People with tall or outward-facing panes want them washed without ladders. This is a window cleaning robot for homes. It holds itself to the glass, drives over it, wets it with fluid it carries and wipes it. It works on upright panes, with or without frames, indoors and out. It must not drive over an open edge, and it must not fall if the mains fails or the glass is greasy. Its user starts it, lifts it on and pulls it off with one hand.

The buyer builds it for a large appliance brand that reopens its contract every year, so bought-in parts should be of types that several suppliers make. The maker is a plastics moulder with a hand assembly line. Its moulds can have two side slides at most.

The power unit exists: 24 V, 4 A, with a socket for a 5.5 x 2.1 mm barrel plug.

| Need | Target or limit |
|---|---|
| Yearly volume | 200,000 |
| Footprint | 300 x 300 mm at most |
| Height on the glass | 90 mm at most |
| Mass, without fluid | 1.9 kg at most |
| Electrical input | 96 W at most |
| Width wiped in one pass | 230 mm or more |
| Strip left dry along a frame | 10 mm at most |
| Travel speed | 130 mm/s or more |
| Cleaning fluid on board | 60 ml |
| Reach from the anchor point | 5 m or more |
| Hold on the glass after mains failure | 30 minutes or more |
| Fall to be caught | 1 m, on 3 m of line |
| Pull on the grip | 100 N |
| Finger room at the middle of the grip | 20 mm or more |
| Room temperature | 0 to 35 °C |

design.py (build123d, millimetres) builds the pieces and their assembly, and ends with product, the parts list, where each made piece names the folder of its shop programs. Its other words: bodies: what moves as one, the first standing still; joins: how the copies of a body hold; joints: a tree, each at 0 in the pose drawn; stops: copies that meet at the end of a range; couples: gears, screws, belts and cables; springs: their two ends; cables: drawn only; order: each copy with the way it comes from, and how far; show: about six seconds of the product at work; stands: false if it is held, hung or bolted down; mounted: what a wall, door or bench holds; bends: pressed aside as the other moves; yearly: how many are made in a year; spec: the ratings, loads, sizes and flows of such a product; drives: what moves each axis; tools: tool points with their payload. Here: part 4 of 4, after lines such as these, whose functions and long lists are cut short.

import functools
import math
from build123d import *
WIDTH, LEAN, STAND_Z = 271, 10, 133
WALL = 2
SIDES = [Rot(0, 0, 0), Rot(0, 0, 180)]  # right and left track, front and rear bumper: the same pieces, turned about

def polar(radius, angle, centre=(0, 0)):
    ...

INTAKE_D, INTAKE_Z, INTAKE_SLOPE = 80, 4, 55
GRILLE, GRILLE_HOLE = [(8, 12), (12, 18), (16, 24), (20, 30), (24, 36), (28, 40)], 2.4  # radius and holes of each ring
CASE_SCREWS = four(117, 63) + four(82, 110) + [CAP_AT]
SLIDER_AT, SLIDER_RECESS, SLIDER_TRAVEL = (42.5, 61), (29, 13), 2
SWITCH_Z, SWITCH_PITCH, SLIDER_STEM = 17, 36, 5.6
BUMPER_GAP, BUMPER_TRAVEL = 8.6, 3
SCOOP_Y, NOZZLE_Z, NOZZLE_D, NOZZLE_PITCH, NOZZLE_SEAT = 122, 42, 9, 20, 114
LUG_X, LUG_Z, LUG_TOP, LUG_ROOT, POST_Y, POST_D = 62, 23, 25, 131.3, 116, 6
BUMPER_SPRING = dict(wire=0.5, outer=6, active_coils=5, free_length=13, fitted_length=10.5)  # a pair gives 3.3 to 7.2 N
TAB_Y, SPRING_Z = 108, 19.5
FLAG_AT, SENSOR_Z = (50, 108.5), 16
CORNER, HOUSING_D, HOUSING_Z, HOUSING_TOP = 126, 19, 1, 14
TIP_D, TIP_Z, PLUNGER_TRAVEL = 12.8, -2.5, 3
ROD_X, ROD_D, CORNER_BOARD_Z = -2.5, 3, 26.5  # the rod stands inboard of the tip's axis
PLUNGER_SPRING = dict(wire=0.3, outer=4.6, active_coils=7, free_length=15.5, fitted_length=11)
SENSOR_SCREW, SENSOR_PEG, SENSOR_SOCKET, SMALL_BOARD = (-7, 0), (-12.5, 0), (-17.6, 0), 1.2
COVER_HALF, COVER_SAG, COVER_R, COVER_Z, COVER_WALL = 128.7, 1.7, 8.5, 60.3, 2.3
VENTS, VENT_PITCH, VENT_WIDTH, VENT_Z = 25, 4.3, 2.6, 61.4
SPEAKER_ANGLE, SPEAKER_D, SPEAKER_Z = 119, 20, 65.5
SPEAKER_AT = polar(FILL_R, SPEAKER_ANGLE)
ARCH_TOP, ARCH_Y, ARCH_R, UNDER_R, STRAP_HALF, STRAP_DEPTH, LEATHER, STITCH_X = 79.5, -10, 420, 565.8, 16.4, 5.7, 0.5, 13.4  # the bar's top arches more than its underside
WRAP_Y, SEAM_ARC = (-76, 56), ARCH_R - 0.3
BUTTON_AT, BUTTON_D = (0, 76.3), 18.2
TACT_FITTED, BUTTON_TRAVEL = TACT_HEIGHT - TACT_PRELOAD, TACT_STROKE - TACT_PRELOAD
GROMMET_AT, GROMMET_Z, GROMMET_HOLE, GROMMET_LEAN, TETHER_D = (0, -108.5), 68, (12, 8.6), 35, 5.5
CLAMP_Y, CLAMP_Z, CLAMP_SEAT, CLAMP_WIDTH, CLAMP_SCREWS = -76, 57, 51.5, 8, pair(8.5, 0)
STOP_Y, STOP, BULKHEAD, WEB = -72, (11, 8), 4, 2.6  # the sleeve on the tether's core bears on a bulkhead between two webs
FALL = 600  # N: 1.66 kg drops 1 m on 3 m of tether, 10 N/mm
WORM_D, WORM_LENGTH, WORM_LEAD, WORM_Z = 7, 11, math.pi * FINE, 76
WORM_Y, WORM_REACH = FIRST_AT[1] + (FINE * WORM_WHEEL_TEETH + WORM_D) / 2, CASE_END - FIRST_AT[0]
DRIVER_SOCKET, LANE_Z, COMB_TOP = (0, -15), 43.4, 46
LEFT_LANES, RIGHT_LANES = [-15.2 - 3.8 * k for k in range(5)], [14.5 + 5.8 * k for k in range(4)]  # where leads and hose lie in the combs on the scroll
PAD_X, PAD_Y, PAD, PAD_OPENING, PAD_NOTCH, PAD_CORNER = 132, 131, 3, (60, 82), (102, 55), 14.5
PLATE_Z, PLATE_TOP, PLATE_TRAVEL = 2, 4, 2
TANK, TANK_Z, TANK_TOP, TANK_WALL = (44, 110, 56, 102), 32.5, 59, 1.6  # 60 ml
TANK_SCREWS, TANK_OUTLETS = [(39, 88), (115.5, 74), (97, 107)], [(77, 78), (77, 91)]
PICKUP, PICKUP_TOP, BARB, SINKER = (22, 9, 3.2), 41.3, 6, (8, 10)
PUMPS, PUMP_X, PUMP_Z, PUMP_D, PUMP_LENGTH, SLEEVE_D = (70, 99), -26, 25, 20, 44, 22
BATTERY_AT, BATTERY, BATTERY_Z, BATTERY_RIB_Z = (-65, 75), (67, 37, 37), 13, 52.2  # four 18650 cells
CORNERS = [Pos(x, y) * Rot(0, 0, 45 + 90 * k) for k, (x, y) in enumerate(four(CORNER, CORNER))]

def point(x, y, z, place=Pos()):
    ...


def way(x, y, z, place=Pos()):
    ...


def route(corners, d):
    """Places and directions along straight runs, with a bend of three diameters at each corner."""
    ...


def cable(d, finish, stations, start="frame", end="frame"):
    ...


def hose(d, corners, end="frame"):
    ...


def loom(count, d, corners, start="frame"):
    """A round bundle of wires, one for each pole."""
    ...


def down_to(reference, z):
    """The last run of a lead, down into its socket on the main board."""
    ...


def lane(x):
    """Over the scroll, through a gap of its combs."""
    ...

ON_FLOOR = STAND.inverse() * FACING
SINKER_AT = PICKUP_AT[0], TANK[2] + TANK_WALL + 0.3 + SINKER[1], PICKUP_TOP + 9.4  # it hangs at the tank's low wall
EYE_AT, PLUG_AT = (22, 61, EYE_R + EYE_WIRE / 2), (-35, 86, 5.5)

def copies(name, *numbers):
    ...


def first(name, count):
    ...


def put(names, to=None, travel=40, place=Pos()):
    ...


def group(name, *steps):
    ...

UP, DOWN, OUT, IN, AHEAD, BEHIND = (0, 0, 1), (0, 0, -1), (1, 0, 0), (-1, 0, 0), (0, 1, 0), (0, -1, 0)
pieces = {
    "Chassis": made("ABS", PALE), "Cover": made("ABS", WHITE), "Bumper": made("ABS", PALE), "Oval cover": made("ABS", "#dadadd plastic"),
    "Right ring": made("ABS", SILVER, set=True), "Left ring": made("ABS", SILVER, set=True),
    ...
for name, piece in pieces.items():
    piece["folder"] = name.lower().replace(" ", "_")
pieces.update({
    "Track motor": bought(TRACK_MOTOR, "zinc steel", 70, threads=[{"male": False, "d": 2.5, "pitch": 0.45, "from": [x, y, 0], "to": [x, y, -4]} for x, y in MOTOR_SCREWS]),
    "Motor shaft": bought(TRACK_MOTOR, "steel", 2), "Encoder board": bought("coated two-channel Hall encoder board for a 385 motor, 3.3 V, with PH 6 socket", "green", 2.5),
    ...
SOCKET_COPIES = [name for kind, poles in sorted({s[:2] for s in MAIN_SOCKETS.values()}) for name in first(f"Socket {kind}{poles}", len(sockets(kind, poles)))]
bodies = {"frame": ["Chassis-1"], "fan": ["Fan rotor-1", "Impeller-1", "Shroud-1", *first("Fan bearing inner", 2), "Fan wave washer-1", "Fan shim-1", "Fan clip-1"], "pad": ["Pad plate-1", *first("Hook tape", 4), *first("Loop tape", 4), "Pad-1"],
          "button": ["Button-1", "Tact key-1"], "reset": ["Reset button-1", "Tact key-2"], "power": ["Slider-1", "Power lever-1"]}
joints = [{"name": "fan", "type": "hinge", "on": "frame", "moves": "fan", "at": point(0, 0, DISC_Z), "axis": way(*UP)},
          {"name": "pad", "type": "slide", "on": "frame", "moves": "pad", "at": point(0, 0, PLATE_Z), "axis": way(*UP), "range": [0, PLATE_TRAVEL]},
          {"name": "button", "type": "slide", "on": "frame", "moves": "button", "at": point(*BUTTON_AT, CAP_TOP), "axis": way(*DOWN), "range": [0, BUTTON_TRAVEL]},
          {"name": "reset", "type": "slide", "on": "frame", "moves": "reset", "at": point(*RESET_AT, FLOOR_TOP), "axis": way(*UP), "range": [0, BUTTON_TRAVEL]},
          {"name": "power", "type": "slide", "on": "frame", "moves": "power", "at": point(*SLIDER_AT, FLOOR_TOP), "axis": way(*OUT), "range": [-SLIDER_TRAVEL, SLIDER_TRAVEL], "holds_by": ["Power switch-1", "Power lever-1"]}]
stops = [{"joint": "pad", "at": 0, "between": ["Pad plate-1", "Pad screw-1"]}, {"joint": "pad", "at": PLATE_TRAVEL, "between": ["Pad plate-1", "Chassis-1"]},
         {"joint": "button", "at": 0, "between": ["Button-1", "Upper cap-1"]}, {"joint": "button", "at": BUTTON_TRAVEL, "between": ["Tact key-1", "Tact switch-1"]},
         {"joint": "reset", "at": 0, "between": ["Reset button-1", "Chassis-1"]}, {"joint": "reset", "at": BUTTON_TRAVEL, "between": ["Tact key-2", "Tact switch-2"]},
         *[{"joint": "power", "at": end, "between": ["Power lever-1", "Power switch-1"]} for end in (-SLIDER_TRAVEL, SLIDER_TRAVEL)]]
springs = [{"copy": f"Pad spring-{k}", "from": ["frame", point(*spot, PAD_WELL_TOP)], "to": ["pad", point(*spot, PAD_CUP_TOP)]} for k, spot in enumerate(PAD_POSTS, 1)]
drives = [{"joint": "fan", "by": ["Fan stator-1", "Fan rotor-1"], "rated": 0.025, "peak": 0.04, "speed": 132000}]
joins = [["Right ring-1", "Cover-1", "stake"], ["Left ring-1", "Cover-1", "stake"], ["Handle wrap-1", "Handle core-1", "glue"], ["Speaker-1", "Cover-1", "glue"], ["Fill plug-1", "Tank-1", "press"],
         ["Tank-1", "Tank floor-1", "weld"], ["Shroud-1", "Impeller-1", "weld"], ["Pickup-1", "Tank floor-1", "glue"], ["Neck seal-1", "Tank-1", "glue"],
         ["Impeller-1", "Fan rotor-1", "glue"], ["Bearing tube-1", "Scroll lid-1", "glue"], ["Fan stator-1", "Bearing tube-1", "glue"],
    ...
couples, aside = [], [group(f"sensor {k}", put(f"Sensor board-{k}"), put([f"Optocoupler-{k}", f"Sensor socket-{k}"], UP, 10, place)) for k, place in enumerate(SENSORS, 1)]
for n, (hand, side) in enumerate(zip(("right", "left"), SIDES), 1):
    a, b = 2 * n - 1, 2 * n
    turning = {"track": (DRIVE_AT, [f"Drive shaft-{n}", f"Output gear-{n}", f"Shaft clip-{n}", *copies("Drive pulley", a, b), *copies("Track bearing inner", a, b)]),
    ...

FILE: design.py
for n, (end, side) in enumerate(zip(("front", "rear"), SIDES), 1):
    bumper, a, b = f"{end} bumper", 2 * n - 1, 2 * n
    bodies[bumper] = [f"Bumper-{n}", f"Nozzle-{n}", *copies("Nozzle screw", a, b), *copies("Corner housing", a, b), *copies("Corner screw", *range(4 * n - 3, 4 * n + 1)),
                      *[f"{name}-{k + 4}" for k in (a, b) for name in ("Sensor board", "Optocoupler", "Sensor socket")], *copies("Edge screw", a, b)]
    joints.append({"name": bumper, "type": "slide", "on": "frame", "moves": bumper, "at": point(0, POST_Y, LUG_Z, side), "axis": way(*BEHIND, side), "range": [0, BUMPER_TRAVEL]})
    stops += [{"joint": bumper, "at": at, "between": [name, "Chassis-1"]} for at, name in ((0, f"Bumper-{n}"), (BUMPER_TRAVEL, f"Corner housing-{a}"))]
    for k, x in ((a, LUG_X), (b, -LUG_X)):
        plunger, corner = f"plunger {k}", CORNERS[k - 1]
        bodies[plunger] = [f"Plunger-{k}", f"Plunger clip-{k}"]
        joints.append({"name": plunger, "type": "slide", "on": bumper, "moves": plunger, "at": point(0, 0, HOUSING_Z, corner), "axis": way(*UP), "range": [0, PLUNGER_TRAVEL]})
        stops += [{"joint": plunger, "at": 0, "between": [f"Plunger clip-{k}", f"Corner housing-{k}"]}, {"joint": plunger, "at": PLUNGER_TRAVEL, "between": [f"Plunger-{k}", f"Corner housing-{k}"]}]
        springs += [{"copy": f"Bumper spring-{k}", "from": ["frame", point(x, TAB_Y - BUMPER_SPRING["fitted_length"], SPRING_Z, side)], "to": [bumper, point(x, TAB_Y, SPRING_Z, side)]},
                    {"copy": f"Plunger spring-{k}", "from": [bumper, point(ROD_X, 0, HOUSING_TOP - WALL, corner)], "to": [plunger, point(ROD_X, 0, HOUSING_TOP - WALL - PLUNGER_SPRING["fitted_length"], corner)]}]
        aside.append(group(f"corner {k}", put(f"Plunger-{k}"), put(f"Plunger spring-{k}", UP, 25), put(f"Corner housing-{k}", UP, 25), put(f"Plunger clip-{k}", BEHIND, 12, corner), put(f"@sensor {k + 4}", UP, 12), put(f"Edge screw-{k}", UP, 8)))
    aside += [group(bumper, put(f"Bumper-{n}"), put(f"Nozzle-{n}", BEHIND, 20, side), put(copies("Nozzle screw", a, b), BEHIND, 10, side), put(f"@corner {a}", DOWN, 30), put(f"@corner {b}", DOWN, 30),
                    put(copies("Corner screw", *range(4 * n - 3, 4 * n + 1)), DOWN, 15)),
              group(f"pump {n}", put(f"Pump-{n}"), put(f"Pump sleeve-{n}", IN, 40))]

order = aside + [
    group("rotor", put("Impeller-1"), put("Shroud-1", DOWN, 10)),
    group("fan motor", put(["Fan stator-1", "Fan driver-1", "Fan rotor-1"]), put("Fan wave washer-1", UP, 28)),
    # Before the scroll is shut, the wheel is run on its own bearings and balanced to G6.3, 0.1 g mm, by epoxy putty inside the disc's rim and the shroud's eye
    group("fan", put("Scroll lid-1"), put("Bearing tube-1", UP, 25), put(["Fan bearing outer-1", "Fan bearing inner-1"], DOWN, 10),
          # A hollow anvil in the open tube backs the first inner ring while the shaft goes in; a sleeve on both its rings then presses the second bearing, with the bell on the anvil
          put("@fan motor", DOWN, 30), put(["Fan bearing outer-2", "Fan bearing inner-2"], UP, 10), put("Fan shim-1", UP, 5), put("Fan clip-1", IN, 10), put("@rotor", DOWN, 20), put("Scroll base-1", DOWN, 20)),
    group("duct", put("Exhaust duct-1"), put("Duct seal-1", UP, 10), put("Outlet gasket-1", OUT, 10)),
    group("tank", put("Tank floor-1"), put("Pickup-1", UP, 15), put("Sinker-1", UP, 15), put("Tank-1", UP, 30), put("Neck seal-1", UP, 15)),
    group("main board", put("Main board-1"), put(SOCKET_COPIES, UP, 10), put(["Tact switch-2", "Tact key-2"], DOWN, 10), put("Port seal-1", DOWN, 10)),
    group("button board", put("Button board-1"), put(["Tact switch-1", "Tact key-1"], UP, 10), put("Button socket-1", UP, 10)),
    group("handle", put("Handle core-1"), put("Handle wrap-1", UP, 15)),
    group("cover", put("Cover-1"), put(["Right ring-1", "Left ring-1"], UP, 15), put("Speaker-1", DOWN, 20), put("@handle", UP, 20), put("Button-1", UP, 15), put("Cable foot-1", UP, 15),
          put(["Upper cap-1", "Lower cap-1"], UP, 20), put(first("Handle screw", 8) + first("Foot screw", 2), DOWN, 15), put("Grommet-1", UP, 20), put("@button board", DOWN, 20),
          put(first("Button screw", 2), DOWN, 10), put("Tether stop-1", DOWN, 20), put("Tether clamp-1", DOWN, 10), put(first("Clamp screw", 2), DOWN, 18)),
    put("Chassis-1"), put(["Lens-1", "Reset button-1", "Fan gasket-1", *first("Fan mount", 3)], UP, 60), put(["Power switch-1", "Power lever-1"], UP, 50), put(first("Switch screw", 2), UP, 50), put("Slider-1", DOWN, 15),
    put("@fan", UP, 50), put(copies("Fan mount", 4, 5, 6), UP, 20), put(first("Fan screw", 3), UP), put("@right track", UP, 60), put("@left track", UP, 60), put(first("Track screw", 6), UP, 50),
    put("Oval cover-1", OUT, 28), put("Oval cover-2", IN, 28),
    *[put(f"@sensor {k}", UP, 50) for k in range(1, 5)], put(first("Sensor screw", 4) + first("Bumper spring", 4), UP, 50),
    put("@pump 1", UP, 50), put("@pump 2", UP, 50), put("Pump clamp-1", UP), put(first("Pump screw", 2), UP), put("Battery-1", UP, 50), put("Battery pad-1", UP, 20), put("@duct", UP, 50),
    put("@main board", UP, 50), put(first("Board screw", 6), UP, 50), put("@front bumper", UP, 65), put("@rear bumper", UP, 65), put(first("Guide screw", 4), UP, 50),
    # The tank comes with its two hoses on, and they go onto the pumps from above. The cover is held 100 mm up while its three leads are plugged in
    put("@tank", UP), put(first("Tank screw", 3), UP), put("@cover", UP), put(first("Case screw", len(CASE_SCREWS)), DOWN, 60),
    put(["Screw cap-1", "Hatch-1", "Skirt-1", *first("Pad spring", 4)], DOWN, 25), put("Pad plate-1", DOWN, 20), put(first("Pad screw", 4), DOWN, 20), put(first("Hook tape", 4) + first("Loop tape", 4), DOWN, 10), put("Pad-1", DOWN, 10),
    put("Fill plug-1", UP, 20), put(["Tether eye-1", "Carabiner-1"], AHEAD, 20), put("Supply plug-1", AHEAD, 20)]

# Rails: 24 V, 4 A from the tether (J1, fuse F1, shunt R1, diode D7), or 14.4 V, 6 A from the protected pack (J2, diode D2); both pass the power switch (J3) to the drive rail.
#   At their ratings the fan takes 2.7 A, the tracks 0.9 A and the 5 V rail 0.25 A: 3.85 A. The controller reads the shunt; above 3.9 A it pauses the charger, then slows the tracks, never the fan.
#   Stalled at their 1 A limit, the tracks draw 0.75 A from the rail. If the tether fails, tracks and pumps stop, and the pack's 37 Wh keep the fan at 2,800 Pa, 35 W and 3 A at most, for an hour.
#   Charger U5: 0.5 A, then 16.6 V, from ahead of the power switch; it has its own precharge, timer and thermistor cut-off.
#   5 V, 1 A from the drive rail for pumps and amplifier; 3.3 V, 0.4 A from that for the controller and the sensors. J1 to J4 are 10 A sockets, no two alike: the tether's is a JST NV, whose plug fits none of the three VH.
# Fan: its own driver, 2.7 A, on J4 (power, speed command, speed signal). Track motors and their encoders: DRV8871 bridges, limited to 1 A, on J5 and J6.
# Pumps: MOSFETs, 0.3 A, on J7 and J8. Speaker: amplifier on J9, a smaller socket than the pumps'. Start button and its light: J10. Edge sensors: J11, J12, J15, J16. Bumper sensors, on smaller sockets: J13, J14, J17, J18.
#   Only light pulls a sensor's line low, which means "go on": a dead lamp, dirt, a broken wire or a loose plug stops the robot.
# There is no emergency stop: the start button stops the drives, and the power switch cuts them.
HOSE_D, PICKUP_HOSE_D, WIRE_COLOURS = 4, 3, ["#b5302a", "#26262a", "#d8b62c", "#e8e8e8", "#2f5fae", "#2f8a4a"]
TAIL, FLAG_TAIL, FLAG_LEAD_Z, PUMP_HEAD, SLANT = 109, FLAG_AT[0] + SENSOR_SOCKET[0] - 4, SENSOR_Z + 2.7, PUMP_X + PUMP_LENGTH + 1, math.tan(math.radians(GROMMET_LEAN))
# The tether has a load-bearing core from the sleeve in the cover to its eye, whose carabiner is made fast before work; the plug hangs on a slack tail
LOOP = [(110, -116, 12), (165, -92, 38), (198, -42, 88), (166, 21, 138), (103, 54, 167)]  # place and heading on the floor; it is 5.5 m long
tether = cable(TETHER_D, "#8d949c fabric", route([(0, STOP_Y + STOP[1], CLAMP_Z), (0, GROMMET_AT[1] + (GROMMET_Z - CLAMP_Z) * SLANT, CLAMP_Z), (0, GROMMET_AT[1] - 7 * SLANT, GROMMET_Z + 7),
                                                  *[(ON_FLOOR * Pos(x, y, TETHER_D / 2)).position for x, y in ((9, -119), (50, -121))]], TETHER_D))
tether["through"] += [["frame", point(*at, ON_FLOOR), way(*polar(1, heading), 0, ON_FLOOR)] for at, heading in [*[((x, y, TETHER_D / 2), heading) for x, y, heading in LOOP], (EYE_AT, 180)]]
tail = cable(4, "#8d949c rubber", route([(ON_FLOOR * Pos(at)).position for at in ((EYE_AT[0] - 18, EYE_AT[1] + 5, EYE_AT[2]), (PLUG_AT[0] + 16, *PLUG_AT[1:]), PLUG_AT)], 4))
seams = [{"d": 0.6, "finish": "#c9cad0 fabric", "through": [["frame", point(x, ARCH_Y + y, ARCH_TOP - ARCH_R + z), way(0, z / SEAM_ARC, -y / SEAM_ARC)] for z, y in (polar(SEAM_ARC, a) for a in (-8.5, -2.8, 2.8, 8.5))]} for x in (STITCH_X, -STITCH_X)]

looms = [
    # the three leads of the cover lie in loops over the main board, with 100 mm or more to spare
    loom(2, 1.8, [(0, STOP_Y + STOP[1], CLAMP_Z), (0, -59, CLAMP_Z), (8, -43, 50), (63, -46, 55), (63, -112, 52), (40, -112, 52), *down_to("J1", 52)]),
    loom(2, 0.8, [(*SPEAKER_AT, SPEAKER_Z - 4.6), (*SPEAKER_AT, 55.5), (LEFT_LANES[4], 60, 55.5), *lane(LEFT_LANES[4]), (-33, -104, 49.5), (-62, -104, 49.5), (-62, -61, 49.5), *down_to("J9", 49.5)]),
    loom(4, 0.8, [(0, BUTTON_AT[1] - 12, 63.7), (0, 58, 63.7), (0, 55, 51), *lane(LEFT_LANES[0]), (-15, -106, 53), (-48, -106, 53), (-48, -72, 53), *down_to("J10", 53)]),
    loom(3, 1.6, [(BATTERY_AT[0] + BATTERY[0] / 2, 66, 41), (-18, 66, 41), (RIGHT_LANES[2], 46, 41), *lane(RIGHT_LANES[2]), *down_to("J2", 49)]),
    loom(2, 1.6, [(*SLIDER_AT, SWITCH_Z + 10), (*SLIDER_AT, 46), *lane(RIGHT_LANES[3]), *down_to("J3", 48)]),
    loom(4, 1.6, [(0, DRIVER_SOCKET[1] - 2.9, 42), (0, -34, 42), *down_to("J4", 52)]),
    *[loom(6, 1, [(s * WORM_Z, s * 48, WORM_Y + 13), (s * WORM_Z, s * 48, 62), *down_to(socket, 62)]) for s, socket in ((1, "J5"), (-1, "J6"))],
    *[loom(2, 1, [(PUMP_X - 1.4, y, PUMP_Z + 7), (PUMP_X - 1.4, y, z), *lane(x), *down_to(socket, 38.5)]) for y, z, x, socket in ((PUMPS[1], 52, LEFT_LANES[3], "J7"), (PUMPS[0], 46, LEFT_LANES[2], "J8"))],
    loom(3, 0.8, [(TAIL, TAIL, 25), (102, 101, 25), (97, 90, 30), (92, 62, 30), (59, 52, 30), (59, -30, 30), (61, -44, 40), *down_to("J11", 40)], "front bumper"),
    loom(3, 0.8, [(-TAIL, TAIL, 25), (-104, 104, 25), (-105, 94, 28), (-106, 76, 50.5), (-106, -50, 50.5), *down_to("J12", 50.5)], "front bumper"),
    *[loom(3, 0.8, [(s * TAIL, -TAIL, 25), (s * 101, -101, 25), (s * 92, -95, 41), *down_to(socket, 41)], "rear bumper") for s, socket in ((1, "J15"), (-1, "J16"))],
    *[loom(3, 0.8, [(s * FLAG_TAIL, FLAG_AT[1], FLAG_LEAD_Z), (s * 22, FLAG_AT[1] + 1, FLAG_LEAD_Z), (s * 20, 117, 25), (s * 20, 114, 48), *lane(x), (x, y, z), *down_to(socket, z)])
      for s, x, y, z, socket in ((-1, LEFT_LANES[1], -50, 43, "J13"), (1, RIGHT_LANES[1], -75, 40, "J14"))],
    *[loom(3, 0.8, [(s * FLAG_TAIL, -FLAG_AT[1], FLAG_LEAD_Z), (s * 21, -FLAG_AT[1], FLAG_LEAD_Z), (s * 24, -106, 40), *down_to(socket, 40)]) for s, socket in ((-1, "J17"), (1, "J18"))]]
# Silicone hoses, 2 x 3 from the sinker to the pickup, and 2.5 x 4 from the tank by the pumps to the nozzles. They are listed as cables, without their ties
hoses = [
    hose(PICKUP_HOSE_D, [(*TANK_OUTLETS[0], PICKUP_TOP - 3), (*TANK_OUTLETS[0], SINKER_AT[2]), SINKER_AT]),
    *[hose(HOSE_D, [(*outlet, TANK_Z - 1), (*outlet, 14), (52, between, 14), (34, y, PUMP_Z - 4), (PUMP_HEAD, y, PUMP_Z - 4)]) for outlet, between, y in zip(TANK_OUTLETS, (74, 92), PUMPS)],
    hose(HOSE_D, [(PUMP_HEAD, PUMPS[0], PUMP_Z + 4), (39, PUMPS[0], PUMP_Z + 4), (39, PUMPS[0], 54), (0, PUMPS[0], 54), (0, 94, NOZZLE_Z), (0, NOZZLE_SEAT - 3, NOZZLE_Z)], "front bumper"),
    hose(HOSE_D, [(PUMP_HEAD, PUMPS[1], PUMP_Z + 4), (39, PUMPS[1], PUMP_Z + 4), (39, PUMPS[1], 59), (30, 62, 58), *lane(RIGHT_LANES[0]), (13, -76, 40), (0, -96, NOZZLE_Z), (0, 3 - NOZZLE_SEAT, NOZZLE_Z)], "rear bumper")]
cables = [tether, tail, *seams, *[wire for bundle in looms for wire in bundle], *hoses]

ON_GLASS = {"pad": PAD - PLATE_Z, **{f"plunger {k}": -TIP_Z for k in range(1, 5)}}
product = {
    "name": "Window-cleaning robot", "yearly": 200000, "pieces": pieces, "bodies": bodies, "joins": joins, "joints": joints, "stops": stops, "couples": couples, "springs": springs,
    "bends": [["Skirt-1", "Pad plate-1"]], "drives": drives, "cables": cables, "order": order,
    "tools": [{"on": "Pad-1", "at": point(0, 0, 0), "payload_kg": 0.06}],  # the payload is the fluid in the tank
    "stands": False, "mounted": first("Belt", 2),  # nothing is bolted down: at work, suction holds it on the pane by its tracks
    "show": [{"move": {"power": SLIDER_TRAVEL, "button": BUTTON_TRAVEL}, "seconds": 0.4},
             {"move": {"button": 0, "fan": 720, **ON_GLASS}, "seconds": 0.8},
             {"move": {"fan": 2880, "right track": -360, "left track": 360}, "seconds": 1.8, "steady": True},
             {"move": {"fan": 3360, "front bumper": BUMPER_TRAVEL}, "seconds": 0.4},
             {"move": {"fan": 4800, "front bumper": 0, "right track": -120, "left track": 600}, "seconds": 1.2, "steady": True},
             {"move": {"fan": 6000, "right track": 90, "left track": 390, "plunger 3": 0, "plunger 4": 0, "rear bumper": BUMPER_TRAVEL}, "seconds": 1},
             {"move": {"fan": 6480, "rear bumper": 0, "pad": 0, "plunger 1": 0, "plunger 2": 0}, "seconds": 0.6}],
    "spec": {"size": [None, WIDTH, None], "grams": 1600, "volts": 24, "watts": 96,
             "flows": [{"of": "air", "in": point(0, GRILLE[0][0], INTAKE_Z + 1), "out": point(3 - COVER_HALF, 0, VENT_Z + 2)}],
             "loads": [{"on": "Handle core-1", "newtons": 100, "way": way(*UP), "at": point(0, ARCH_Y, ARCH_TOP - 2)},  # pulled off the pane against the suction
                       {"on": "Cover-1", "newtons": FALL, "way": way(*BEHIND), "at": point(0, STOP_Y, CLAMP_Z)}]}}  # a fall, on the bulkhead behind the tether's sleeve
